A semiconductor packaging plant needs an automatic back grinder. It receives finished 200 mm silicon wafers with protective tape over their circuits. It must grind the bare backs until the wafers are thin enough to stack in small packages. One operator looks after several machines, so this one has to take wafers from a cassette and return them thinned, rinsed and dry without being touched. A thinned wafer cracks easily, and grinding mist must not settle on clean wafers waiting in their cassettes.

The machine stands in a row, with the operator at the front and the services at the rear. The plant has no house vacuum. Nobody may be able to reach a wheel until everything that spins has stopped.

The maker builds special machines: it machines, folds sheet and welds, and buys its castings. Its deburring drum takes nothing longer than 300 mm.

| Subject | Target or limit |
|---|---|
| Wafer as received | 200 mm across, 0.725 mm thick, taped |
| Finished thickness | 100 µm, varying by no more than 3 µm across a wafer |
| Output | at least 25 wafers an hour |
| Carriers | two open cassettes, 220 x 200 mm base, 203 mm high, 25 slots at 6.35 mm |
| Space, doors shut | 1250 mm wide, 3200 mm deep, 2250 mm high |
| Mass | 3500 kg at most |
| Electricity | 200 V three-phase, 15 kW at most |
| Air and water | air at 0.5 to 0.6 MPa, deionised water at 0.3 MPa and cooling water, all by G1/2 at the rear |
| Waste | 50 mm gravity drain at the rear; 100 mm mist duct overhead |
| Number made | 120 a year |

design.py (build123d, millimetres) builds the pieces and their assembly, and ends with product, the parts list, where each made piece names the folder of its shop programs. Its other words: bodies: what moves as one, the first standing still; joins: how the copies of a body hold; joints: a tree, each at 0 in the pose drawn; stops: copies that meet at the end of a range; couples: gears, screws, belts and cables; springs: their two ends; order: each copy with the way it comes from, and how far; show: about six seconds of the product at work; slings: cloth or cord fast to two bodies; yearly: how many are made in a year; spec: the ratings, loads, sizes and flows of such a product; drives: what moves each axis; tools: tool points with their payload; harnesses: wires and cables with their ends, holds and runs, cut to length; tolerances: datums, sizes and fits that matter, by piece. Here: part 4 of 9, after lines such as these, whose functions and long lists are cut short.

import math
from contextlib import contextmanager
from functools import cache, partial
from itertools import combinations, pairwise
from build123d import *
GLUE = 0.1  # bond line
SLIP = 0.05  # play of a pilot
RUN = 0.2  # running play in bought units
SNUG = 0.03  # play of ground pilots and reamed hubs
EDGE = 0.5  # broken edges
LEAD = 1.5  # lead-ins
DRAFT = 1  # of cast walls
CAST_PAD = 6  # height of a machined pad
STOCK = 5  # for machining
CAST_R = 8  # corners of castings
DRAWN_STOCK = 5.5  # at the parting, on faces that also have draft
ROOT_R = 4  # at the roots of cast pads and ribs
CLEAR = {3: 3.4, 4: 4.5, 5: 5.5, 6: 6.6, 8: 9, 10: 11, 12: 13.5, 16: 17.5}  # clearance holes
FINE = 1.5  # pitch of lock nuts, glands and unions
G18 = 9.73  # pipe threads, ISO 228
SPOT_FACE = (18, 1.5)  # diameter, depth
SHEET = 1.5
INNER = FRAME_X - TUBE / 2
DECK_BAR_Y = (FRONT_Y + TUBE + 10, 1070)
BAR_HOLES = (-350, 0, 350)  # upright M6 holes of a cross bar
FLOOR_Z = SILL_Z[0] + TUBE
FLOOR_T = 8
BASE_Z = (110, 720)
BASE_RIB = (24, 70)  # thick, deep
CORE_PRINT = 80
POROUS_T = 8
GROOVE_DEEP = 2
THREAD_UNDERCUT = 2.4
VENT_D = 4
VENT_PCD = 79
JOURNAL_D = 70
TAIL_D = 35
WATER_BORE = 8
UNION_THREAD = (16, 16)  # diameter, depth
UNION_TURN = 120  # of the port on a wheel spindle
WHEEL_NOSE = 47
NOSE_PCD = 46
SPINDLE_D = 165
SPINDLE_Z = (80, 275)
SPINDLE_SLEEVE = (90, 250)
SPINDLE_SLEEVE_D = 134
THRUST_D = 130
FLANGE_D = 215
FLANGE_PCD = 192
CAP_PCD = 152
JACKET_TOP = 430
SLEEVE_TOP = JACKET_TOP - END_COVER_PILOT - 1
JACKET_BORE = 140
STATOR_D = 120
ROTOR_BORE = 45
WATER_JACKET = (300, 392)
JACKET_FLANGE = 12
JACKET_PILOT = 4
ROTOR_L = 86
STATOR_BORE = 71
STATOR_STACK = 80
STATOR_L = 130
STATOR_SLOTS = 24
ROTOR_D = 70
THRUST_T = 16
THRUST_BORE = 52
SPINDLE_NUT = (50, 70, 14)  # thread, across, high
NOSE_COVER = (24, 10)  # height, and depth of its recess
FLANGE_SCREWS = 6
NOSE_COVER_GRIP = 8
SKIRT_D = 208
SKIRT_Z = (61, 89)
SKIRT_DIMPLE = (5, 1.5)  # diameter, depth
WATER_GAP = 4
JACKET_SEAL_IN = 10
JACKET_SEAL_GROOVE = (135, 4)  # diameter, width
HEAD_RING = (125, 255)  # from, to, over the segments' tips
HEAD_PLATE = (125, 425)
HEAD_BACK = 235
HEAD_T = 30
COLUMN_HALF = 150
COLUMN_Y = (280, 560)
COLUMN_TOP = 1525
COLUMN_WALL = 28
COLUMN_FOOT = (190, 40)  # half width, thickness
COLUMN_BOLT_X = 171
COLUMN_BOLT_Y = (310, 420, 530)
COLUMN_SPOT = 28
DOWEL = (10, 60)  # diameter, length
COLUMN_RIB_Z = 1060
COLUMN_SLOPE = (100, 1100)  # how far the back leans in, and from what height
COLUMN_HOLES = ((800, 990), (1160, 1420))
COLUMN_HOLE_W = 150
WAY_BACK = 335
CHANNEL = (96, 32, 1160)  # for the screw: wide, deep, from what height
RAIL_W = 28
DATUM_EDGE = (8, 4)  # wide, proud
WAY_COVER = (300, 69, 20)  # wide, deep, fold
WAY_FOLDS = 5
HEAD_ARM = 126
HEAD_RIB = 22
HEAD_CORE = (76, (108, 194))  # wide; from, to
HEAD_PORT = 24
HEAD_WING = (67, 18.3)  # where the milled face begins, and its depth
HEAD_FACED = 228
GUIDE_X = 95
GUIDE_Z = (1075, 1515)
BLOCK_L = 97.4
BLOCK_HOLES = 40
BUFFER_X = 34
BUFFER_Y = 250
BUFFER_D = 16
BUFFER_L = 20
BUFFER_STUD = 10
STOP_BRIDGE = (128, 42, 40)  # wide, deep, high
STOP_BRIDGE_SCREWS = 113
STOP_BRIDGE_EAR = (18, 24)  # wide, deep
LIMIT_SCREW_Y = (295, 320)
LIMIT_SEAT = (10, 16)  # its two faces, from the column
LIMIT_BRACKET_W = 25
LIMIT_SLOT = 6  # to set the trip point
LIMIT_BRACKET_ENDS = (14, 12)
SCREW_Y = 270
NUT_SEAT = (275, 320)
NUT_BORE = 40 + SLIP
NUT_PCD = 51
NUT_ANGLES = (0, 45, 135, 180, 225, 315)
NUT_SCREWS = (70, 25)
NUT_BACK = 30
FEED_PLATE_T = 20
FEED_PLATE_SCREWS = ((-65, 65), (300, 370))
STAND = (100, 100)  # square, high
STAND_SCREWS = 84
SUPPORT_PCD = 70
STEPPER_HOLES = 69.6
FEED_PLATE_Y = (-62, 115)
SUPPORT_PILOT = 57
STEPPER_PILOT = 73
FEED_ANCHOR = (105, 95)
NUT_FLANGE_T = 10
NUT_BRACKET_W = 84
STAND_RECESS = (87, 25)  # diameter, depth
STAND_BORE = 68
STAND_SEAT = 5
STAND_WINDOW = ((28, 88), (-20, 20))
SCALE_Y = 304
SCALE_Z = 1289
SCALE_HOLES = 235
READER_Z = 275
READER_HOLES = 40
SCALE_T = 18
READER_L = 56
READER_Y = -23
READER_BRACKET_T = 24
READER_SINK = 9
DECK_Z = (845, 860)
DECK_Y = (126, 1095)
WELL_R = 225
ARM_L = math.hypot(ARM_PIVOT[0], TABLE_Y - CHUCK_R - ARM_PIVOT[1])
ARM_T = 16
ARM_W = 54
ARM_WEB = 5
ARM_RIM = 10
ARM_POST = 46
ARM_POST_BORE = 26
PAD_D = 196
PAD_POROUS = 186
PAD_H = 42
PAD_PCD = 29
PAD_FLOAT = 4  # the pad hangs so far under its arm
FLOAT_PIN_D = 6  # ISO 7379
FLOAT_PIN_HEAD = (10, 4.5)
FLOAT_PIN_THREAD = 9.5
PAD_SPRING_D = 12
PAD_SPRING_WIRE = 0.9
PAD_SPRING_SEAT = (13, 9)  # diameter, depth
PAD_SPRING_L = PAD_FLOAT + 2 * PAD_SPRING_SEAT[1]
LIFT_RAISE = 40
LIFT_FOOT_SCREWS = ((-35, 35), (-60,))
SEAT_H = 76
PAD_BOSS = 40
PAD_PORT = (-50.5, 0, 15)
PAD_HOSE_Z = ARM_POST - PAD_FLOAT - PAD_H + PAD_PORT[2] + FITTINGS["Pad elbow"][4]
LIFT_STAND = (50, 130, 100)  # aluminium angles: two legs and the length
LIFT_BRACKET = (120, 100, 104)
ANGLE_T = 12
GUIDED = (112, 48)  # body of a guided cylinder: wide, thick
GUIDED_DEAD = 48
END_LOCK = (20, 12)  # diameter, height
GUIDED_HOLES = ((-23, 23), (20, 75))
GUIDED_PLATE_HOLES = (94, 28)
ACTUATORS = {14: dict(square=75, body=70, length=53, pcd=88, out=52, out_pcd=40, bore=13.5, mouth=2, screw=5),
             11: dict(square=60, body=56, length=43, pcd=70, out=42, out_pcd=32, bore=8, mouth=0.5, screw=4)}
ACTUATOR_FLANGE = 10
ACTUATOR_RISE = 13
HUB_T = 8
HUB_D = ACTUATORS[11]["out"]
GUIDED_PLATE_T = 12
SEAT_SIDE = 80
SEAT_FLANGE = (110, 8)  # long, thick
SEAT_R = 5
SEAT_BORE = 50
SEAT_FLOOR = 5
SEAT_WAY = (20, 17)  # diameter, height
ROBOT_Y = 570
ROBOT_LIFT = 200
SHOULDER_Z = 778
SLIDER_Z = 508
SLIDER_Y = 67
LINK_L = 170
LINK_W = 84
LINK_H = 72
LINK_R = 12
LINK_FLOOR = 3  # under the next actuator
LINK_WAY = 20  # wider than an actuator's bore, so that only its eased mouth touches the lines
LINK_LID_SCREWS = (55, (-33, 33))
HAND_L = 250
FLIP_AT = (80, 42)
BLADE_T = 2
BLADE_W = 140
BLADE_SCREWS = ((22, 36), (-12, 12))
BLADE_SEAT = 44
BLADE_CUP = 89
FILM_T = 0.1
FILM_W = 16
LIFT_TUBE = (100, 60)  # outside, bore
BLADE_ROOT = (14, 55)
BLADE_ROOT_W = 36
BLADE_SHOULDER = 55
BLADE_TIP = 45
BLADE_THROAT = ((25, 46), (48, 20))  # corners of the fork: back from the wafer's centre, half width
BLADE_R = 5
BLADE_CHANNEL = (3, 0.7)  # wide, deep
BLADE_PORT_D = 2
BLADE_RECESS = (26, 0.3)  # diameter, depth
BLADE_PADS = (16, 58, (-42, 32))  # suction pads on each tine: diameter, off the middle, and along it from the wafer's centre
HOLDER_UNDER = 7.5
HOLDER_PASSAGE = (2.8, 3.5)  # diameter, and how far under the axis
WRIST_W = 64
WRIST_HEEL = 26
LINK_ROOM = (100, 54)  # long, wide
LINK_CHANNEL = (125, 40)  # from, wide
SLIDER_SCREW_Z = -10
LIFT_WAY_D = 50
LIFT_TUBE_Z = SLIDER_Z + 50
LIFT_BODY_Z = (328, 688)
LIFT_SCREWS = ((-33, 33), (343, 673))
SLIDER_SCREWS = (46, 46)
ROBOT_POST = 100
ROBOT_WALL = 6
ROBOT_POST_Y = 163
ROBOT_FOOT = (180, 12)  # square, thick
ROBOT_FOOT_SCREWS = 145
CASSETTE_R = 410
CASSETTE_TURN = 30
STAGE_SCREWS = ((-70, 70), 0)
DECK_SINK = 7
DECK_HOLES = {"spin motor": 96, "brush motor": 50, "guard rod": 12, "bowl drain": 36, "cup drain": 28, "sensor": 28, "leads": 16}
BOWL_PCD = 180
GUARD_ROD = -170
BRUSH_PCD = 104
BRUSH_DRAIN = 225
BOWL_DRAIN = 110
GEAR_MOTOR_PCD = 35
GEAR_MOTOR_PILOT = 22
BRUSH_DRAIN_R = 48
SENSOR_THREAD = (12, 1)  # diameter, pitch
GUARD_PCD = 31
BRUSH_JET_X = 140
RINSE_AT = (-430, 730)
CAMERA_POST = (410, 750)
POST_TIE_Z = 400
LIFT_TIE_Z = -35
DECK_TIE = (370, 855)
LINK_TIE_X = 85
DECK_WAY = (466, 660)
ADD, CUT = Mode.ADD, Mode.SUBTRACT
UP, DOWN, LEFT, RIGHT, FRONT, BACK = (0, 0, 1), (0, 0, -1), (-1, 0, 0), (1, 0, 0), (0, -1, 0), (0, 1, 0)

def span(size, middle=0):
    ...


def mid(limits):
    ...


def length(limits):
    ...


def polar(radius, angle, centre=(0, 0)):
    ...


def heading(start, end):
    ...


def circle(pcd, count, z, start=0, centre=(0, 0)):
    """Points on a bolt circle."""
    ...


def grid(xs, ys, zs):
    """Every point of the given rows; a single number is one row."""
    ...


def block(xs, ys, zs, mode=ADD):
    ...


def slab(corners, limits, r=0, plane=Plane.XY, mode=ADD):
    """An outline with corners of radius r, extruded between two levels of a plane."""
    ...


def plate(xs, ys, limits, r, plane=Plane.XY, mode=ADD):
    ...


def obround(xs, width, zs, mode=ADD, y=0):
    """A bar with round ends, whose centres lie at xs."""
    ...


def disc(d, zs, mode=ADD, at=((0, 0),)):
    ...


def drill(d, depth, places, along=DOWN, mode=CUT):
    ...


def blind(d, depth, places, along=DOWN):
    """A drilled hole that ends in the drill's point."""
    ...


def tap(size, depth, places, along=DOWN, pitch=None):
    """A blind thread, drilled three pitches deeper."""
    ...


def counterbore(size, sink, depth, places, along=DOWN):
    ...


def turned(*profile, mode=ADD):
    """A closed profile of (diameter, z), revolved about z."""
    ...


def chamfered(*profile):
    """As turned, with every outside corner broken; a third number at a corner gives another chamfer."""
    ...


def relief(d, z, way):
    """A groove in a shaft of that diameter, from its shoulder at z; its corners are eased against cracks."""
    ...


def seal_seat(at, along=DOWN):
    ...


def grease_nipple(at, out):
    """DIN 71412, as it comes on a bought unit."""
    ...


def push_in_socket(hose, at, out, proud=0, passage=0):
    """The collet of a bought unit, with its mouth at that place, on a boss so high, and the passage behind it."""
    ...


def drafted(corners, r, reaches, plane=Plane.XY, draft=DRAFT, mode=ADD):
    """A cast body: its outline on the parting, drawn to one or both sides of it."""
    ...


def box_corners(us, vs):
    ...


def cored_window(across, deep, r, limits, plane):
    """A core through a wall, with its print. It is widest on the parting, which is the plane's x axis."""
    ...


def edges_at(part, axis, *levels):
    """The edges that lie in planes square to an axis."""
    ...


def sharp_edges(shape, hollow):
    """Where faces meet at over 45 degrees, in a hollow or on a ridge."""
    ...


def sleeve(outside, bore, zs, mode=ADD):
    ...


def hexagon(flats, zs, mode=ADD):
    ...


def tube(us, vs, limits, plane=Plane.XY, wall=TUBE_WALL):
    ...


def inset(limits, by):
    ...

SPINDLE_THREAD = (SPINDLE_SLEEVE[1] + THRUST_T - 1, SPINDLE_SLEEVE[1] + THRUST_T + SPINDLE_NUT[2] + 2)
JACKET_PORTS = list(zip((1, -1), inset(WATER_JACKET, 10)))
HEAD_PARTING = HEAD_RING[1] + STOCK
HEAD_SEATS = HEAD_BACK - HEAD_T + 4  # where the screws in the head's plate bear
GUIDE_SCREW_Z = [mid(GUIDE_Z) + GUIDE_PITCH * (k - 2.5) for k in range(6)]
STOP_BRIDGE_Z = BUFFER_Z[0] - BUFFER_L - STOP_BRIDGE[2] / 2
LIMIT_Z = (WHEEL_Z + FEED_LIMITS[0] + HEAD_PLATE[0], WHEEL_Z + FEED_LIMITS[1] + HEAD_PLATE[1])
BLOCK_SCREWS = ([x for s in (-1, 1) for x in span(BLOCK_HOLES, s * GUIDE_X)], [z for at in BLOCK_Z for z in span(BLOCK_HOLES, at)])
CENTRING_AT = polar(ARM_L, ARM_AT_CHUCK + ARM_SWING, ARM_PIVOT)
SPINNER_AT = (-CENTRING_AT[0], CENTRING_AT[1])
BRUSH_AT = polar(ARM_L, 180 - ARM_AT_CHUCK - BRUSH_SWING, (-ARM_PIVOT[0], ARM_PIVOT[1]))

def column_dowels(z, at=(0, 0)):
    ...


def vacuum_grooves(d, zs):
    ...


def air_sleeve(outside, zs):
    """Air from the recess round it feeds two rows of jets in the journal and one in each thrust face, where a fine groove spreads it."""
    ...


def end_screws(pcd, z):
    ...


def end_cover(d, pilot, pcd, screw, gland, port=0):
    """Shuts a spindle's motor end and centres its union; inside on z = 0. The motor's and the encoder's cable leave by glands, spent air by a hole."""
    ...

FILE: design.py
def make_spindle_shaft():
    (low, high), (first, last), nose, seat, thread = SPINDLE_SLEEVE, span(ROTOR_L, mid(WATER_JACKET)), JOURNAL_D - SNUG, THRUST_BORE - SNUG, SPINDLE_NUT[0]
    with BuildPart() as part:
        chamfered((WATER_BORE, WHEEL_NOSE, 0), (nose, WHEEL_NOSE, 1), (nose, low - THRUST_T), (THRUST_D, low - THRUST_T), (THRUST_D, low), (JOURNAL_D, low), (JOURNAL_D, high, 1),
                  (seat, high), (seat, SPINDLE_THREAD[0] - 3), (thread - THREAD_UNDERCUT, SPINDLE_THREAD[0] - 3, 0.4), (thread - THREAD_UNDERCUT, SPINDLE_THREAD[0], 0.4), (thread, SPINDLE_THREAD[0], 0),
                  (thread, SPINDLE_THREAD[1], 1), (thread - THREAD_UNDERCUT, SPINDLE_THREAD[1]), (thread - THREAD_UNDERCUT, first, 0), (ROTOR_BORE + SNUG, first), (ROTOR_BORE + SNUG, last + 2, LEAD),
                  (TAIL_D, last + 2, 1), (TAIL_D, JACKET_TOP), (WATER_BORE, JACKET_TOP, 0))
        for d, z, way in ((nose, low - THRUST_T, -1), (JOURNAL_D, low, 1), (seat, high, 1), (ROTOR_BORE + SNUG, first, 1)):
            relief(d, z, way)
        seal_seat((0, 0, WHEEL_NOSE), UP)
        tap(*UNION_THREAD, [(0, 0, JACKET_TOP)], pitch=FINE)
        tap(8, 18, circle(NOSE_PCD, 4, WHEEL_NOSE, 45), UP)
        drill(VENT_D, THRUST_T, circle(VENT_PCD, 2, low))
    return part.part


def make_spindle_sleeve():
    """At 0.5 MPa it has 420 N a micron along the axis and 90 across; at half the gap it bears 1350 N along, 310 N across, or 45 N m of tilt."""
    with BuildPart() as part:
        air_sleeve(SPINDLE_SLEEVE_D, SPINDLE_SLEEVE)
    return part.part


def make_thrust_disc():
    with BuildPart() as part:
        chamfered((THRUST_BORE, 0, 1), (THRUST_D, 0), (THRUST_D, THRUST_T), (THRUST_BORE, THRUST_T))
        drill(VENT_D, THRUST_T, circle(VENT_PCD, 2, THRUST_T))
    return part.part


def side_port(side, z, wall):
    """A spot-faced G1/8 port in the front (-1) or rear (1) of the spindle."""
    drill(*SPOT_FACE, [(0, side * SPINDLE_D / 2, z)], (0, -side, 0))
    drill(G18, wall + 1, [(0, side * SPINDLE_D / 2, z)], (0, -side, 0))


def make_spindle_housing():
    low, top = SPINDLE_Z
    with BuildPart() as part:
        chamfered((SPINDLE_SLEEVE_D, low), (SPINDLE_D - SLIP, low, LEAD), (SPINDLE_D - SLIP, HEAD_RING[1]), (FLANGE_D, HEAD_RING[1]), (FLANGE_D, top), (SPINDLE_SLEEVE_D, top, 1))
        relief(SPINDLE_D - SLIP, HEAD_RING[1], -1)
        drill(CLEAR[8], top - HEAD_RING[1], circle(FLANGE_PCD, FLANGE_SCREWS, top))
        tap(6, 11, circle(FLANGE_PCD, 2, top, 30))
        tap(5, 12, end_screws(CAP_PCD, low), UP)
        side_port(-1, mid(HEAD_RING), (SPINDLE_D - SPINDLE_SLEEVE_D) / 2)  # bearing air
    return part.part


def make_nose_cover():
    (high, deep), gap = NOSE_COVER, JOURNAL_D + 1.5
    with BuildPart() as part:  # spent bearing air leaves by the gap round the shaft and keeps slurry out
        chamfered((gap, -deep), (SPINDLE_SLEEVE_D, -deep), (SPINDLE_SLEEVE_D, 0), (SPINDLE_D - 0.5, 0), (SPINDLE_D - 0.5, -high, 0.3), (gap, -high))
        counterbore(5, high - NOSE_COVER_GRIP, high, end_screws(CAP_PCD, -high), UP)
        drill(SKIRT_DIMPLE[0], SKIRT_DIMPLE[1], [(SPINDLE_D / 2, 0, mid(SKIRT_Z) - SPINDLE_Z[0])], LEFT)  # takes the splash skirt's set screw
    return part.part


def make_splash_skirt():
    """It fills the hatch's hole round the spindle while the wheel grinds, and is slid up the housing for a change of wheel."""
    low, high = SKIRT_Z
    with BuildPart() as part:
        chamfered((SPINDLE_D + RUN, low), (SKIRT_D, low, LEAD), (SKIRT_D, high), (SPINDLE_D + RUN, high, LEAD))
        drill(4, SKIRT_D - SPINDLE_D, [(SKIRT_D / 2, 0, mid(SKIRT_Z))], LEFT)
        drill(CLEAR[5], 12, [(SKIRT_D / 2, 0, mid(SKIRT_Z))], LEFT)
    return part.part


def make_motor_jacket():
    low, over = SPINDLE_Z[1], SPINDLE_Z[1] + JACKET_FLANGE
    with BuildPart() as part:
        chamfered((JACKET_BORE, low + 4), (JACKET_BORE + 3, low), (FLANGE_D, low), (FLANGE_D, over), (SPINDLE_D, over, 1), (SPINDLE_D, JACKET_TOP), (JACKET_BORE, JACKET_TOP))
        drill(CLEAR[8], JACKET_FLANGE, circle(FLANGE_PCD, FLANGE_SCREWS, over))
        drill(CLEAR[6], JACKET_FLANGE, circle(FLANGE_PCD, 2, over, 30))
        tap(5, 14, end_screws(CAP_PCD, JACKET_TOP))
        for side, z in JACKET_PORTS:  # cooling water in below, out above on the far side
            side_port(side, z, (SPINDLE_D - JACKET_BORE) / 2)
            turned((JACKET_BORE, z - 9), (JACKET_BORE + 2, z - 6), (JACKET_BORE + 2, z + 6), (JACKET_BORE, z + 9), mode=CUT)  # keeps the port's edge off the O-ring
    return part.part


def make_cooling_sleeve():
    low, outside, pilot = SPINDLE_Z[1], JACKET_BORE + SNUG, SPINDLE_SLEEVE_D - SLIP
    with BuildPart() as part:  # its pilot centres the motor on the bearing
        chamfered((STATOR_D + GLUE, low - JACKET_PILOT), (pilot, low - JACKET_PILOT, 1), (pilot, low), (outside, low), (outside, SLEEVE_TOP, LEAD), (STATOR_D + GLUE, SLEEVE_TOP, LEAD))
        sleeve(JACKET_BORE + 1, JACKET_BORE - 2 * WATER_GAP, WATER_JACKET, CUT)
        for z in inset(WATER_JACKET, -JACKET_SEAL_IN):  # O-rings 135 x 3
            sleeve(JACKET_BORE + 1, JACKET_SEAL_GROOVE[0], span(JACKET_SEAL_GROOVE[1], z), CUT)
    return part.part


def make_spindle_stator():
    z = mid(WATER_JACKET)
    with BuildPart() as part:
        sleeve(STATOR_D - 8, STATOR_BORE + 5, span(STATOR_L, z))  # the winding
        fillet(part.edges().filter_by(GeomType.CIRCLE), 5)
        sleeve(STATOR_D, STATOR_BORE, span(STATOR_STACK, z))
        with Locations((0, 0, z)), PolarLocations(STATOR_BORE / 2, STATOR_SLOTS):
            Box(4, 2.5, STATOR_STACK, mode=CUT)
    return part.part


def make_spindle_rotor():
    with BuildPart() as part:  # the stack, and the end rings of its cage
        sleeve(ROTOR_D, ROTOR_BORE, span(STATOR_STACK, mid(WATER_JACKET)))
        sleeve(ROTOR_D - 4, ROTOR_BORE, span(ROTOR_L, mid(WATER_JACKET)))
    return part.part


def make_spindle_cap():
    with BuildPart() as part:
        end_cover(SPINDLE_D, JACKET_BORE, CAP_PCD, 5, 20, UNION_TURN)
    return part.part


# ---------------------------------------------------------------- Heads, columns and feeds

@cache
def head_form():
    """As it is cast, parted over the ring: a ring on an arm, and the plate with two gussets."""
    (low, high), half, ys = HEAD_PLATE, COLUMN_HALF + DRAWN_STOCK, (HEAD_BACK - HEAD_T - 3, HEAD_BACK + DRAWN_STOCK)
    with BuildPart() as part:
        with BuildSketch(Plane.XY.offset(HEAD_PARTING)) as outline:
            Circle(FLANGE_D / 2 + 2)
            Polygon(*box_corners(span(HEAD_ARM), (0, ys[1])), align=None)
            Polygon(*box_corners(span(2 * half), ys), align=None)
            fillet([v for v in outline.vertices() if v.Y > 1], CAST_R)
        for z in HEAD_PLATE:
            extrude(outline.sketch, abs(z - HEAD_PARTING), dir=UP if z == high else DOWN, taper=DRAFT)
        slab([(-half, HEAD_PARTING), (FLANGE_D / 2 + 15, HEAD_PARTING), (ys[0] - 12, high), (-half, high)], span(2 * half), plane=Plane.YZ, mode=CUT)
        drafted(box_corners(span(HEAD_ARM - 2 * HEAD_RIB + 4), (0, ys[0] + 2)), 2 * CAST_R, [HEAD_PARTING - high], Plane.XY.offset(high), mode=CUT)
        fillet(sharp_edges(part.part, hollow=True), ROOT_R)
    return part.part


@cache
def head_core():
    """The spindle's seat and the hollow of the arm, which takes the sling."""
    zs, seat = inset(HEAD_RING, -30), SPINDLE_D - 2 * STOCK
    with BuildPart() as part:
        turned((0, zs[0]), (seat - 6, zs[0]), (seat, HEAD_PARTING), (seat - 3, zs[1]), (0, zs[1]))
        drafted(box_corners(span(HEAD_CORE[0]), HEAD_CORE[1]), 2 * CAST_R, [z - HEAD_PARTING for z in zs], Plane.XY.offset(HEAD_PARTING), 2 * DRAFT)
    return part.part


def nut_screws(y, z):
    return grid(span(NUT_SCREWS[0]), y, span(NUT_SCREWS[1], z))


def make_head():
    far = 3 * STOCK
    with BuildPart() as part:
        add(head_form())
        add(head_core(), mode=CUT)
        block(span(2 * (COLUMN_HALF + far)), (HEAD_BACK, HEAD_BACK + far), HEAD_PLATE, CUT)
        for s in (1, -1):  # the plate's edges, and the faces on which the guide blocks' screws bear
            block((s * COLUMN_HALF, s * (COLUMN_HALF + far)), (0, HEAD_BACK), HEAD_PLATE, CUT)
            block((s * HEAD_WING[0], s * COLUMN_HALF), (HEAD_SEATS - HEAD_WING[1], HEAD_SEATS), HEAD_PLATE, CUT)
        disc(HEAD_FACED, (HEAD_RING[1], HEAD_RING[1] + STOCK), CUT)
        disc(SPINDLE_D, HEAD_RING, CUT)
        drill(HEAD_PORT, FLANGE_D, [(0, 0, mid(HEAD_RING))], FRONT)  # passes the air elbow
        drill(CLEAR[8], HEAD_BACK - HEAD_SEATS, grid(BLOCK_SCREWS[0], HEAD_BACK, BLOCK_SCREWS[1]), FRONT)
        tap(6, 17, nut_screws(HEAD_BACK, mid(NUT_SEAT)), FRONT)
        tap(8, 22, circle(FLANGE_PCD, FLANGE_SCREWS, HEAD_RING[1]))
        tap(5, 14, grid(COLUMN_HALF, HEAD_BACK - HEAD_T / 2, span(READER_HOLES, READER_Z)), LEFT)
    return part.part


def column_outline(inward):
    (face, back), (lean, knee) = inset((COLUMN_Y[0] + CAST_PAD, COLUMN_Y[1] - CAST_R), inward), COLUMN_SLOPE
    low, top = BASE_Z[1] + max(inward, CAST_PAD), COLUMN_TOP - inward
    return [(face, low), (back, low), (back, knee - inward / 8), (back - lean + inward / 4, top), (face, top)]


@cache
def column_form():
    """As it is cast, parted in its middle plane: the box, its foot, and the slab that carries the ways."""
    half, foot = COLUMN_HALF - CAST_PAD, BASE_Z[1] + COLUMN_FOOT[1]
    with BuildPart() as part:
        drafted([(y, z + STOCK * (z == COLUMN_TOP)) for y, z in column_outline(0)], 2 * CAST_R, [half], Plane.YZ)
        fillet(edges_at(part, Axis.X, half), CAST_R)
        ways = box_corners((COLUMN_Y[0] - DATUM_EDGE[1] - DRAWN_STOCK, WAY_BACK), (COLUMN_RIB_Z - STOCK, COLUMN_TOP + DRAWN_STOCK))
        drafted(ways, CAST_R, [COLUMN_HALF + STOCK], Plane.YZ)
        drafted(box_corners(inset(COLUMN_Y, -2), (BASE_Z[1] - DRAWN_STOCK, foot + STOCK)), ROOT_R, [COLUMN_FOOT[0]], Plane.YZ)
        fillet(sharp_edges(part.part, hollow=True), ROOT_R - 1)
        mirror(about=Plane.YZ)
    return part.part


@cache
def column_core():
    """Two rooms with a rib between them, their core holes, which also take the sling, and the screw's channel."""
    half, (wide, deep, start), face = COLUMN_HALF - CAST_PAD - COLUMN_WALL, CHANNEL, COLUMN_Y[0]
    with BuildPart() as part:
        (a, low), (b, _), knee, *top = column_outline(COLUMN_WALL)
        under, over = span(BASE_RIB[0], COLUMN_RIB_Z)
        for room in (box_corners((a, b), (low, under)), [(a, over), (b, over), (b, knee[1] + 30), *top]):
            drafted(room, 3 * CAST_R, span(2 * half), Plane.YZ)
        fillet(edges_at(part, Axis.X, -half, half), 2 * CAST_R)
        plate(span(wide + 2 * BASE_RIB[0]), (face, face + deep + BASE_RIB[0]), (start - BASE_RIB[0], COLUMN_TOP), 2 * CAST_R, mode=CUT)
        fillet(sharp_edges(part.part, hollow=False), CAST_R)
        for zs in COLUMN_HOLES:
            cored_window(zs, COLUMN_HOLE_W, 50, (face + 100, COLUMN_Y[1] + CORE_PRINT), Plane.ZX)
        cored_window((start, COLUMN_TOP + CORE_PRINT), wide, 2 * CAST_R, (face - CORE_PRINT, face + deep), Plane.ZX)
        fillet(edges_at(part, Axis.Y, face + deep), ROOT_R)
    return part.part


def column_faces():
    face, far, zs, (land, proud) = COLUMN_Y[0], 3 * STOCK, (COLUMN_RIB_Z - 2 * STOCK, COLUMN_TOP + 3 * STOCK), DATUM_EDGE
    edge, wide = GUIDE_X - RAIL_W / 2, COLUMN_HALF + far
    return [(DOWN, span(2 * COLUMN_FOOT[0] + 2), inset(COLUMN_Y, -far), (BASE_Z[1] - far, BASE_Z[1])),
            (UP, span(2 * wide), inset(COLUMN_Y, -far), (COLUMN_TOP, COLUMN_TOP + far)),
            *[((s, 0, 0), sorted((s * COLUMN_HALF, s * wide)), (face - far, WAY_BACK + 1), zs) for s in (1, -1)],
            (FRONT, span(2 * wide), (face - far, face - proud), zs),
            *[(FRONT, xs, (face - far, face), zs) for xs in ((-wide, -edge), span(2 * (edge - land)), (edge, wide))]]  # each rail lies against a datum edge


def column_threads():
    face = COLUMN_Y[0]
    return [(8, 20, grid(span(2 * GUIDE_X), face, GUIDE_SCREW_Z), BACK), (8, 18, grid(span(STOP_BRIDGE_SCREWS), face, STOP_BRIDGE_Z), BACK),
            (8, 18, grid(*FEED_PLATE_SCREWS, COLUMN_TOP), DOWN), (4, 10, grid(COLUMN_HALF, SCALE_Y, span(SCALE_HOLES, SCALE_Z)), LEFT),
            (5, 12, grid(-COLUMN_HALF, LIMIT_SCREW_Y, LIMIT_Z), RIGHT)]


def make_column():
    foot = BASE_Z[1] + COLUMN_FOOT[1]
    with BuildPart() as part:
        add(column_form())
        add(column_core(), mode=CUT)
        for _, *stock in column_faces():
            block(*stock, CUT)
        drill(CLEAR[16], COLUMN_FOOT[1], grid(span(2 * COLUMN_BOLT_X), COLUMN_BOLT_Y, foot))
        drill(COLUMN_SPOT, STOCK, grid(span(2 * COLUMN_BOLT_X), COLUMN_BOLT_Y, foot), UP)
        drill(DOWEL[0], COLUMN_FOOT[1] + STOCK, column_dowels(BASE_Z[1]), UP)
        for thread in column_threads():
            tap(*thread)
    return part.part


def rail_section(zs, play=0, mode=ADD):
    """Size 30 profile rail: its seat on y = 0, its crown toward -y."""
    w, n = RAIL_W / 2 + play, 10.25 + play
    half = [(w, 0), (w, -11.7), (n, -15), (n, -17.7), (w, -20.8), (w, -26 - play)]
    slab(half + [(-x, y) for x, y in half[::-1]], zs, mode=mode)


def make_guide_rail():
    with BuildPart() as part:
        rail_section(GUIDE_Z)
        drill(9, 26, grid(0, -26, GUIDE_SCREW_Z), BACK)
        drill(14, 12, grid(0, -26, GUIDE_SCREW_Z), BACK)
    return part.part


def make_guide_block():
    """A steel body between two end caps with wipers; it is greased from the side."""
    with BuildPart() as part:
        plate(span(60), (-45, -6), span(70), 1)
        plate(span(58), (-43, -6), span(BLOCK_L - 4), 3)
        plate(span(56), (-41, -5), span(BLOCK_L), 3)
        rail_section(span(BLOCK_L), 0.1, CUT)
        drill(8, 10, grid(span(BLOCK_HOLES), -45, span(BLOCK_HOLES)), BACK)
        grease_nipple((29, -30, 41), RIGHT)
    return part.part


def make_buffer(long):
    """A urethane pad on a hexagon post. It is struck on its end."""
    post = long - BUFFER_L + 5
    with BuildPart() as part:
        disc(6, (-BUFFER_STUD, 0))
        hexagon(BUFFER_D - 3, (0, post))
        chamfered((0, post), (BUFFER_D, post), (BUFFER_D, long, 1), (0, long))
    return part.part


def make_stop_bridge():
    """Across the screw's channel, on the column's face, which is y = 0; it carries the lower buffers."""
    (wide, deep, high), (ear, thick) = STOP_BRIDGE, STOP_BRIDGE_EAR
    side = [(wide / 2, 0), (wide / 2, -thick), (wide / 2 - ear, -thick), (wide / 2 - ear, -deep)]
    with BuildPart() as part:
        slab(side + [(-x, y) for x, y in side[::-1]], span(high))
        drill(CLEAR[8], thick, grid(span(STOP_BRIDGE_SCREWS), 0, 0), FRONT)
        tap(6, BUFFER_STUD + 2, grid(span(2 * BUFFER_X), BUFFER_Y - COLUMN_Y[0], high / 2))
    return part.part


def make_way_cover(long):
    """A U of folded fabric between two flanges, standing on z = 0 and open toward +y."""
    wide, deep, fold = WAY_COVER
    pleats = [(fold * (k % 2), 1.5 + (long - 3) * k / (2 * WAY_FOLDS)) for k in range(2 * WAY_FOLDS + 1)]
    with BuildPart() as part:
        for wall, mode in ((0, ADD), (2, CUT)):
            for inward, z in pleats:
                with BuildSketch(Plane.XY.offset(z)):
                    Polygon(*box_corners(inset(span(wide), inward + wall), (inward + wall - deep, wall)), align=None)
            loft(ruled=True, mode=mode)
        for zs in ((0, 1.5), (long - 1.5, long)):
            block(span(wide), (-deep, 0), zs)
            block(inset(span(wide), fold + 2), (fold + 2 - deep, 0), zs, CUT)
    return part.part


def nut_holes(z):
    return [(*polar(NUT_PCD / 2, angle), z) for angle in NUT_ANGLES]


def make_nut_bracket():
    t = length(NUT_SEAT)
    with BuildPart() as part:
        plate(span(NUT_BRACKET_W), (HEAD_BACK - SCREW_Y, NUT_BACK), (-t, 0), 1)
        disc(NUT_BORE, (-t, 0), CUT)
        tap(6, 13, nut_holes(0))
        drill(CLEAR[6], SCREW_Y, nut_screws(NUT_BACK, -t / 2), FRONT)
    return part.part


def make_ball_nut():
    with BuildPart() as part:
        turned((25.2, -41), (40, -41), (40, 0), (62, 0), (62, NUT_FLANGE_T), (25.2, NUT_FLANGE_T))
        for ys in ((24, 31), (-31, -24)):
            block(span(62), ys, (0, NUT_FLANGE_T), CUT)
        drill(CLEAR[6], NUT_FLANGE_T, nut_holes(NUT_FLANGE_T))
        grease_nipple((0, -19, NUT_FLANGE_T), UP)
    return part.part


def make_ball_screw():
    """Its shoulder lies on z = 0, the thread hangs below."""
    with BuildPart() as part:
        turned((0, -300), (23, -300), (25, -299), (25, 0), (20, 0), (20, 56), (17, 56), (17, 78), (0, 78))
    return part.part


def make_screw_support():
    with BuildPart() as part:
        disc(85, (0, 22))
        block(span(68), span(68), (0, 22), Mode.INTERSECT)
        disc(SUPPORT_PILOT, (-30, 0))
        turned((0, -30), (30 + RUN, -30), (30 + RUN, -22), (38 + RUN, -22), (38 + RUN, 6), (30 + RUN, 6), (30 + RUN, 22), (0, 22), mode=CUT)
        counterbore(6, 10, 22, circle(SUPPORT_PCD, 4, 22, 45))
    return part.part


def make_support_inner():
    """Inner rings, spacers and self-locking nut. A face socket reaches the nut's slots down the motor stand's bore, before the coupling goes on."""
    with BuildPart() as part:
        turned((20, -30), (30, -30), (30, -22), (38, -22), (38, 6), (30, 6), (30, 26), (20, 26))
        with Locations((0, 0, 26)), PolarLocations(15, 4):
            Box(6, 5, 8, mode=CUT)
    return part.part


def make_feed_plate():
    t = FEED_PLATE_T
    with BuildPart() as part:
        plate(span(2 * COLUMN_HALF), FEED_PLATE_Y, (-t, 0), 6)
        disc(SUPPORT_PILOT + SLIP, (-t, 0), CUT)
        drill(6, t, circle(SUPPORT_PCD, 4, 0, 45) + grid(span(2 * FEED_ANCHOR[0]), FEED_ANCHOR[1], 0) + grid(span(2 * BUFFER_X), BUFFER_Y - SCREW_Y, 0))
        drill(CLEAR[8], t, grid(FEED_PLATE_SCREWS[0], [y - SCREW_Y for y in FEED_PLATE_SCREWS[1]], 0))
        counterbore(6, 7, t, grid(span(STAND_SCREWS), span(STAND_SCREWS), -t), UP)
    return part.part


def make_motor_stand():
    (side, high), (recess, deep), pilot = STAND, STAND_RECESS, STEPPER_PILOT + SLIP
    with BuildPart() as part:
        block(span(side), span(side), (0, high))
        turned((0, 0), (recess, 0), (recess, deep), (STAND_BORE, deep), (STAND_BORE, high - STAND_SEAT), (pilot, high - STAND_SEAT), (pilot, high), (0, high), mode=CUT)
        plate(*STAND_WINDOW, span(side), 8, Plane.ZX, CUT)  # for the coupling's key
        tap(6, 15, grid(span(STAND_SCREWS), span(STAND_SCREWS), 0), UP)
        tap(6, 15, grid(span(STEPPER_HOLES), span(STEPPER_HOLES), high))
    return part.part

def make_coupling():
    with BuildPart() as part:
        waves = [(d, 22 + 1.5 * k + dz) for k in range(0, 10, 2) for d, dz in ((38, 0), (47, 1.5))]
        turned((17, 0), (49, 0), (49, 22), *waves, (38, 37), (49, 37), (49, 59), (14, 59), (14, 37), (34, 37), (34, 22), (17, 22))
    return part.part


def make_feed_motor_case():
    """NEMA 34 flange on z = 0, with the brake behind."""
    with BuildPart() as part:
        plate(span(86), span(86), (-80, 0), 5)
        with Locations((0, 0, -45)), GridLocations(86, 86, 2, 2):
            Box(30, 30, 70, mode=CUT)
        disc(STEPPER_PILOT, (0, 2))
        disc(78, (-122, -80))
        drill(CLEAR[6], 10, grid(span(STEPPER_HOLES), span(STEPPER_HOLES), 0))
        disc(14 + RUN, (-112, 2), CUT)
        disc(44 + RUN, (-65, -15), CUT)
    return part.part


def make_feed_motor_shaft():
    with BuildPart() as part:
        disc(14, (-110, 37))
        disc(44, (-65, -15))
    return part.part


def make_limit_bracket():
    """On the column's side; it holds a sensor beside the edge of the head."""
    (near, far), y = LIMIT_SEAT, HEAD_BACK - HEAD_T / 2
    with BuildPart() as part:
        slab([(-far, y - LIMIT_BRACKET_ENDS[0]), (-near, y - LIMIT_BRACKET_ENDS[0]), (-near, COLUMN_Y[0]), (0, COLUMN_Y[0]), (0, LIMIT_SCREW_Y[1] + LIMIT_BRACKET_ENDS[1]), (-far, LIMIT_SCREW_Y[1] + LIMIT_BRACKET_ENDS[1])], span(LIMIT_BRACKET_W))
        drill(SENSOR_THREAD[0], far, [(0, y, 0)], LEFT)
        with BuildSketch(Plane.YZ) as slots:
            with Locations(*[(at, 0) for at in LIMIT_SCREW_Y]):
                SlotCenterToCenter(LIMIT_SLOT, CLEAR[5], rotation=90)
        extrude(slots.sketch, -far, mode=CUT)
    return part.part


def make_limit_sensor():
    with BuildPart() as part:
        turned((0, 0), (12, 0), (12, 35), (7, 40), (0, 40))
    return part.part


def make_scale():
    with BuildPart() as part:
        block((0, SCALE_T), span(28), span(258))
        drill(CLEAR[4], SCALE_T, grid(SCALE_T, 0, span(SCALE_HOLES)), LEFT)
    return part.part


def make_scale_reader():
    with BuildPart() as part:
        block((2, SCALE_T), span(16, READER_Y), span(READER_L))
        drill(4, 16, grid(SCALE_T, READER_Y, span(READER_HOLES)), LEFT)
    return part.part


def make_reader_bracket():
    foot = (HEAD_BACK - HEAD_T - SCALE_Y, HEAD_BACK - SCALE_Y)
    with BuildPart() as part:
        slab([(0, foot[0]), (READER_BRACKET_T, foot[0]), (READER_BRACKET_T, READER_Y + 7), (SCALE_T, READER_Y + 7), (SCALE_T, foot[1]), (0, foot[1])], span(READER_L))
        counterbore(5, READER_SINK, READER_BRACKET_T, grid(READER_BRACKET_T, mid(foot), span(READER_HOLES)), LEFT)
        drill(CLEAR[4], READER_BRACKET_T - SCALE_T, grid(READER_BRACKET_T, READER_Y, span(READER_HOLES)), LEFT)
    return part.part


# ---------------------------------------------------------------- Drives of the handling units

def flange_holes(size, z, centre=(0, 0)):
    return circle(ACTUATORS[size]["pcd"], 4, z, 45, centre)


def output_holes(size, z):
    return circle(ACTUATORS[size]["out_pcd"], 4, z, 45)


def actuator_seat(size, z, centre=(0, 0), wall=None):
    """In a wall of that thickness the threads run through."""
    a = ACTUATORS[size]
    disc(a["body"] + SLIP, (z - a["length"] - 1, z), CUT, [centre])
    (drill if wall else tap)(a["screw"], wall or 13, flange_holes(size, z, centre))


def actuator_profile(size, play):
    a = ACTUATORS[size]
    out, neck = a["out"] + play, a["bore"] + 6 + play
    return [(out, ACTUATOR_RISE), (out, 6), (out + 4, 6), (out + 4, 0), (neck, 0), (neck, -a["length"])]


def make_actuator_case(size):
    """A flat hollow servo with a strain wave gear; its flange seats on z = 0."""
    a = ACTUATORS[size]
    with BuildPart() as part:
        plate(span(a["square"]), span(a["square"]), (0, ACTUATOR_FLANGE), 5)
        disc(a["body"], (-a["length"], 0))
        turned((0, ACTUATOR_RISE), *actuator_profile(size, RUN), (0, -a["length"]), mode=CUT)
        counterbore(a["screw"], a["screw"], ACTUATOR_FLANGE, flange_holes(size, ACTUATOR_FLANGE))
    return part.part


def make_ported_case():
    """Size 11, with a rotary joint on its tail that leads a tube of 4 into the hollow output."""
    tail = -ACTUATORS[11]["length"]
    with BuildPart() as part:
        add(make_actuator_case(11))
        turned((16, tail), (26, tail), (26, tail - 6), (12, tail - 6), (12, tail - 14), (4, tail - 14), (4, tail - 4), (3, tail - 4), (3, tail - GLUE), (16, tail - GLUE))
    return part.part


def make_actuator_output(size):
    a = ACTUATORS[size]
    with BuildPart() as part:
        turned((a["bore"], ACTUATOR_RISE), *actuator_profile(size, 0), (a["bore"], -a["length"]))
        fillet(part.edges().filter_by(GeomType.CIRCLE).group_by(SortBy.RADIUS)[0], a["mouth"])
        drill(a["screw"], 10, output_holes(size, ACTUATOR_RISE))
    return part.part


def guided_ports(stroke):
    """Behind and before the piston."""
    return grid(0, GUIDED[1] / 2 + 10, (11, stroke + 25))


def make_guided_body(stroke, lock):
    """A 32 bore cylinder between two guide rods; it stands on z = 0 and pushes up."""
    top = stroke + GUIDED_DEAD
    with BuildPart() as part:
        plate(span(GUIDED[0]), span(GUIDED[1]), (0, top), 4)
        drill(*END_LOCK, [(-39, GUIDED[1] / 2, lock)], BACK, ADD)  # end lock: a sprung pin holds the load up until air frees it
        disc(32 + RUN, (12, stroke + 24), CUT)
        disc(16 + RUN, (12, top), CUT)
        disc(16 + RUN, (0, top), CUT, grid(span(78), 0, 0))
        drill(6, 12, grid(GUIDED_HOLES[0], -GUIDED[1] / 2, GUIDED_HOLES[1]), BACK)
        for at in guided_ports(stroke):
            push_in_socket(6, at, BACK, 10, 10)
    return part.part


def make_guided_slide(stroke):
    """Drawn right in."""
    top = stroke + GUIDED_DEAD + GUIDED_PLATE_T
    with BuildPart() as part:
        plate(span(GUIDED[0] - 2), span(GUIDED[1] - 4), (top - 10, top), 4)
        disc(32, (12, 24))
        disc(16, (12, top))
        disc(16, (2, top), ADD, grid(span(78), 0, 0))
        drill(6, 10, grid(span(GUIDED_PLATE_HOLES[0]), span(GUIDED_PLATE_HOLES[1]), top))
    return part.part


def make_gear_motor_case():
    with BuildPart() as part:
        turned((0, -85), (42, -85), (42, 0), (GEAR_MOTOR_PILOT, 0), (GEAR_MOTOR_PILOT, 2), (8 + RUN, 2), (8 + RUN, -12), (20 + RUN, -12), (20 + RUN, -30), (0, -30))
        drill(4, 8, circle(GEAR_MOTOR_PCD, 4, 0, 45))
    return part.part


def make_gear_motor_shaft():
    with BuildPart() as part:
        turned((0, -30), (20, -30), (20, -12), (8, -12), (8, 30), (0, 30))
        block((3, 4), span(8), (14, 30), CUT)
    return part.part


# ---------------------------------------------------------------- Transfer arms

def make_lift_stand():
    face, (foot, high, long) = -GUIDED[1] / 2, LIFT_STAND
    with BuildPart() as part:
        block(span(long), (face - foot, face), (0, ANGLE_T))
        block(span(long), (face - ANGLE_T, face), (0, high))
        drill(CLEAR[8], ANGLE_T, grid(*LIFT_FOOT_SCREWS, ANGLE_T))
        drill(CLEAR[6], ANGLE_T, grid(GUIDED_HOLES[0], face, [LIFT_RAISE + z for z in GUIDED_HOLES[1]]), FRONT)
    return part.part


def make_swing_seat():
    (flange, t), (way, way_z) = SEAT_FLANGE, SEAT_WAY
    with BuildPart() as part:
        plate(span(flange), span(SEAT_SIDE), (0, t), SEAT_R)
        plate(span(SEAT_SIDE), span(SEAT_SIDE), (t, SEAT_H), SEAT_R)
        actuator_seat(14, SEAT_H)
        disc(SEAT_BORE, (SEAT_FLOOR, SEAT_H), CUT)
        drill(CLEAR[6], t, grid(span(GUIDED_PLATE_HOLES[0]), span(GUIDED_PLATE_HOLES[1]), t))
        drill(way, SEAT_SIDE / 2, [(0, -SEAT_SIDE / 2, way_z)], BACK)  # leads and vacuum hose
    return part.part


def make_arm_post():
    d = ACTUATORS[14]["out"]
    with BuildPart() as part:
        chamfered((ARM_POST_BORE, 0), (d, 0), (d, ARM_POST), (ARM_POST_BORE, ARM_POST))
        drill(CLEAR[5], ARM_POST, output_holes(14, ARM_POST))
        drill(12, d, [(0, 0, PAD_HOSE_Z)], RIGHT)  # the vacuum hose leaves for the pad
    return part.part


def make_transfer_arm():
    with BuildPart() as part:
        obround((0, ARM_L), ARM_W, (0, ARM_T))
        obround(inset((0, ARM_L), ARM_W - ARM_WEB), ARM_W - 2 * ARM_RIM, (0, ARM_T - ARM_WEB), CUT)
        drill(CLEAR[5], ARM_T, output_holes(14, ARM_T))
        drill(FLOAT_PIN_D + RUN, ARM_T, circle(PAD_PCD, 3, ARM_T, 0, (ARM_L, 0)))  # the play lets the pad lie flat on the wafer
        drill(*PAD_SPRING_SEAT, [(ARM_L, 0, 0)], UP)
    return part.part


def make_float_pin():
    (head, high), grip = FLOAT_PIN_HEAD, PAD_FLOAT + ARM_T
    with BuildPart() as part:
        chamfered((0, -FLOAT_PIN_THREAD), (5, -FLOAT_PIN_THREAD), (5, 0), (FLOAT_PIN_D, 0, 0), (FLOAT_PIN_D, grip), (head, grip, 0), (head, grip + high), (0, grip + high))
        hexagon(3, (grip + 2, grip + high), CUT)
    return part.part


def make_pad_spring():
    """The wafer bears the pad's weight and this spring's 7 N; the cylinder's force goes into its own end stop."""
    with BuildPart() as part:
        sleeve(PAD_SPRING_D, PAD_SPRING_D - 2 * PAD_SPRING_WIRE, (0, PAD_SPRING_L))
    return part.part


def make_pad_cup():
    with BuildPart() as part:
        chamfered((PAD_POROUS, 1), (PAD_D, 1), (PAD_D, PAD_PORT[2], 2), (PAD_BOSS, PAD_PORT[2], 5), (PAD_BOSS, PAD_H), (0, PAD_H), (0, POROUS_T), (PAD_POROUS, POROUS_T))
        vacuum_grooves(PAD_POROUS, (POROUS_T, POROUS_T + GROOVE_DEEP))
        drill(5, PAD_PORT[2], [PAD_PORT])  # vacuum port
        tap(5, 12, circle(PAD_PCD, 3, PAD_H))
        drill(*PAD_SPRING_SEAT, [(0, 0, PAD_H)])
    return part.part


def make_porous_pad():
    with BuildPart() as part:
        chamfered((0, 0), (PAD_POROUS - GLUE, 0), (PAD_POROUS - GLUE, POROUS_T), (0, POROUS_T))
    return part.part


# ---------------------------------------------------------------- Robot

def make_robot_foot():
    side, t = ROBOT_FOOT
    with BuildPart() as part:
        plate(span(side), span(side), (0, t), 10)
        drill(CLEAR[8], t, grid(span(ROBOT_FOOT_SCREWS), span(ROBOT_FOOT_SCREWS), t))
        drill(30, t, [(0, 0, t)])  # vents the post while it is welded
    return part.part


def make_robot_post():
    with BuildPart() as part:
        tube(span(ROBOT_POST), span(ROBOT_POST), (FLOOR_Z + FLOOR_T + ROBOT_FOOT[1], LIFT_BODY_Z[1]), wall=ROBOT_WALL)
        drill(6, ROBOT_WALL, grid(LIFT_SCREWS[0], -ROBOT_POST / 2, LIFT_SCREWS[1]), BACK)
        drill(6, ROBOT_WALL, [(ROBOT_POST / 2, 0, POST_TIE_Z)], LEFT)
    return part.part


def make_lift_actuator():
    """A guide with its ball screw inside and a braked servo below, placed from the robot's axis."""
    back = ROBOT_POST_Y - ROBOT_POST / 2
    with BuildPart() as part:
        block(span(86), (SLIDER_Y + 12, back), LIFT_BODY_Z)
        plate(span(60), (back - 62, back - 2), (LIFT_BODY_Z[0] - 170, LIFT_BODY_Z[0]), 5)
        block(span(30 + RUN), (SLIDER_Y + 12, back - 6), span(ROBOT_LIFT + 100, SLIDER_Z), CUT)
        block(span(50 + RUN), (SLIDER_Y + 22, back - 6), span(ROBOT_LIFT + 100, SLIDER_Z), CUT)
        counterbore(6, 22, 34, grid(LIFT_SCREWS[0], SLIDER_Y + 12, LIFT_SCREWS[1]), BACK)
    return part.part


def make_lift_slider():
    back = ROBOT_POST_Y - ROBOT_POST / 2
    with BuildPart() as part:
        block(span(80), (SLIDER_Y, SLIDER_Y + 11), span(100))
        block(span(30), (SLIDER_Y, back - 6.1), span(100))
        block(span(50), (SLIDER_Y + 22.1, back - 6.1), span(100))
        drill(6, 10, grid(span(SLIDER_SCREWS[0]), SLIDER_Y, span(SLIDER_SCREWS[1], SLIDER_SCREW_Z)), BACK)
    return part.part


def make_lift_bracket():
    top, (reach, high, long) = LIFT_TUBE_Z - SLIDER_Z, LIFT_BRACKET
    with BuildPart() as part:
        block(span(long), (SLIDER_Y - reach, SLIDER_Y), (top - ANGLE_T, top))
        block(span(long), (SLIDER_Y - ANGLE_T, SLIDER_Y), (top - high, top))
        drill(CLEAR[6], ANGLE_T, grid(span(SLIDER_SCREWS[0]), SLIDER_Y, span(SLIDER_SCREWS[1], SLIDER_SCREW_Z)), FRONT)
        drill(6, ANGLE_T, [(0, SLIDER_Y, LIFT_TIE_Z)], FRONT)  # tie mount
        drill(CLEAR[5], ANGLE_T, flange_holes(14, top))
        drill(LIFT_WAY_D, ANGLE_T, [(0, 0, top)])
    return part.part


def make_lift_tube():
    high, seat = SHOULDER_Z - LIFT_TUBE_Z, ACTUATORS[14]["body"] + SLIP
    floor = high - ACTUATORS[14]["length"] - 4
    with BuildPart() as part:
        chamfered((LIFT_TUBE[1], 0), (LIFT_TUBE[0], 0), (LIFT_TUBE[0], high), (seat, high, 1), (seat, floor), (LIFT_TUBE[1], floor))
        tap(5, 13, flange_holes(14, high))
        tap(5, 12, flange_holes(14, 0), UP)
    return part.part


def make_upper_arm():
    """Bolted to the output of one actuator; it carries the next at its far end."""
    with BuildPart() as part:
        obround((0, LINK_L), LINK_W, (0, LINK_H))
        plate(span(LINK_W, LINK_L), span(LINK_W), (0, LINK_H), LINK_R)
        obround((0, LINK_ROOM[0]), LINK_ROOM[1], (HUB_T, LINK_H), CUT)
        drill(6, HUB_T, [(LINK_TIE_X, 0, HUB_T)])
        obround((LINK_CHANNEL[0], LINK_L), LINK_CHANNEL[1], (LINK_FLOOR, LINK_H), CUT)  # the leads pass under the actuator to its bore
        actuator_seat(14, LINK_H, (LINK_L, 0))
        disc(LINK_WAY, (0, HUB_T), CUT)
        drill(CLEAR[5], HUB_T, output_holes(14, HUB_T))
        tap(4, 9, grid(*LINK_LID_SCREWS, LINK_H))
    return part.part


def make_forearm():
    return make_upper_arm()


def make_link_lid():
    with BuildPart() as part:
        disc(LINK_W - 2, (0, SHEET))
        block((0, LINK_L - ACTUATORS[14]["square"] / 2 - EDGE), span(LINK_W - 2), (0, SHEET))
        fillet(part.edges().filter_by(Axis.Z).group_by(Axis.X)[-1], 3)
        drill(CLEAR[4], SHEET, grid(*LINK_LID_SCREWS, SHEET))
    return part.part


def make_wrist_block():
    x, z = FLIP_AT
    with BuildPart() as part:
        block((-WRIST_HEEL, x), span(WRIST_W), (0, HUB_T))
        block((x - ANGLE_T, x), span(WRIST_W), (0, z + WRIST_W / 2))
        drill(ACTUATORS[11]["body"] + SLIP, ANGLE_T, [(x, 0, z)], LEFT)
        drill(4, ANGLE_T, [(x, u, z + v) for u, v, _ in flange_holes(11, 0)], LEFT)
        drill(CLEAR[5], HUB_T, output_holes(14, HUB_T))
        disc(LINK_WAY, (0, HUB_T), CUT)
    return part.part


def make_blade_holder():
    """On the flip actuator's output; it reaches along x, and the blade lies on it."""
    with BuildPart() as part:
        drill(HUB_D, HUB_T, [(0, 0, 0)], RIGHT, ADD)
        block((HUB_T, BLADE_SEAT), span(BLADE_ROOT_W), (-HOLDER_UNDER, -BLADE_T / 2))
        drill(CLEAR[4], HUB_T, [(0, u, v) for u, v, _ in output_holes(11, 0)], RIGHT)
        drill(3, HOLDER_UNDER, grid(*BLADE_SCREWS, 0))
        seal_seat((0, 0, 0), RIGHT)
        blind(HOLDER_PASSAGE[0], mid(BLADE_SCREWS[0]) + 1, [(0, 0, -HOLDER_PASSAGE[1])], RIGHT)  # vacuum
        drill(BLADE_PORT_D, HOLDER_PASSAGE[1], [(mid(BLADE_SCREWS[0]), 0, 0)])
    return part.part


def blade_ways(s):
    """The vacuum's way from the middle cup along one tine."""
    return [(BLADE_CUP, 0), *[(HAND_L - FLIP_AT[0] - ACTUATOR_RISE + x, s * BLADE_PADS[1]) for x in BLADE_PADS[2]]]


def blade_channels(start, wide, zs, mode):
    with BuildSketch(Plane.XY.offset(zs[0])) as ways:
        for a, b in [((start, 0), (BLADE_CUP, 0)), *pairwise(blade_ways(1)), *pairwise(blade_ways(-1))]:
            with Locations((Vector(a) + Vector(b)) / 2):
                SlotCenterToCenter(math.dist(a, b), wide, rotation=heading(a, b))
    extrude(ways.sketch, length(zs), mode=mode)


def make_blade_film():
    with BuildPart() as part:  # self-adhesive; it shuts the blade's channels from below
        blade_channels(BLADE_SEAT + FILM_W / 2, FILM_W, (-BLADE_T / 2 - FILM_T, -BLADE_T / 2), ADD)
        plate((BLADE_SEAT, BLADE_SEAT + FILM_W), span(FILM_W), (-BLADE_T / 2 - FILM_T, -BLADE_T / 2), 1)
    return part.part


def make_blade():
    centre, half = HAND_L - FLIP_AT[0] - ACTUATOR_RISE, BLADE_W / 2
    root, throat = [(x, BLADE_ROOT_W / 2) for x in BLADE_ROOT], [(centre - back, y) for back, y in BLADE_THROAT]
    edge = [*root, (centre - BLADE_SHOULDER, half), (centre + BLADE_TIP, half), (centre + BLADE_TIP, throat[0][1]), *throat]
    with BuildPart() as part:  # end effector for wafer slots 200; the fork passes the centring table
        slab(edge + [(x, -y) for x, y in edge[::-1]], span(BLADE_T), BLADE_R)
        drill(CLEAR[3], BLADE_T, grid(*BLADE_SCREWS, BLADE_T / 2))
        blade_channels(mid(BLADE_SCREWS[0]), BLADE_CHANNEL[0], (-BLADE_T / 2, BLADE_CHANNEL[1] - BLADE_T / 2), CUT)
        pads = [(*p, BLADE_T / 2) for s in (1, -1) for p in blade_ways(s)[1:]]  # with the cup, five places round the wafer's centre
        drill(BLADE_PORT_D, BLADE_T, pads)
        drill(BLADE_PADS[0], BLADE_RECESS[1], pads)
        drill(BLADE_PORT_D, BLADE_T, [(BLADE_CUP, 0, BLADE_T / 2)])
        drill(*BLADE_RECESS, [(BLADE_CUP, 0, BLADE_T / 2)])
    return part.part


# ---------------------------------------------------------------- Deck and its stations

def cassette_place(s):
    """A cassette's axis on the deck; its +y looks at the robot."""
    return Pos(*polar(CASSETTE_R, s * CASSETTE_TURN - 90, (0, ROBOT_Y))) * Rot(Z=s * CASSETTE_TURN)


def brush_screws(z, centre=(0, 0)):
    """Three of four: the deck's bar lies under the last."""
    return circle(BRUSH_PCD, 4, z, 180, centre)[:3]


def make_deck():
    t, rod = length(DECK_Z), (SPINNER_AT[0] + GUARD_ROD, SPINNER_AT[1])
    with BuildPart() as part:
        plate(span(2 * INNER - 4), DECK_Y, (-t, 0), 6)
        disc(2 * WELL_R, (-t, 0), CUT, [(0, ROBOT_Y)])
        disc(CLEAR[8], (-t, 0), CUT, [CAMERA_POST])
        for passes, places in {"spin motor": [SPINNER_AT], "brush motor": [BRUSH_AT], "guard rod": [rod],
                               "bowl drain": [polar(BOWL_DRAIN, 90, SPINNER_AT)], "cup drain": [polar(BRUSH_DRAIN_R, BRUSH_DRAIN, BRUSH_AT)],
                               "sensor": [tuple(cassette_place(s).position) for s in (1, -1)], "leads": grid(span(2 * DECK_WAY[0]), DECK_WAY[1], 0)}.items():
            disc(DECK_HOLES[passes], (-t, 0), CUT, places)
        for at in (CENTRING_AT, RINSE_AT):
            actuator_seat(11, 0, at, t)
        counterbore(6, DECK_SINK, t, grid(BAR_HOLES[::2], DECK_BAR_Y, 0))
        drill(CLEAR[5], t, circle(BOWL_PCD, 3, 0, 0, SPINNER_AT) + brush_screws(0, BRUSH_AT))
        counterbore(5, 6, t, circle(GUARD_PCD, 2, 0, 45, rod))
        drill(6, t, [(cassette_place(s) * Pos(p)).position for s in (1, -1) for p in grid(*STAGE_SCREWS, 0)] + [(BRUSH_AT[0] + BRUSH_JET_X, BRUSH_AT[1], 0), (*DECK_TIE, 0)])
    return part.part
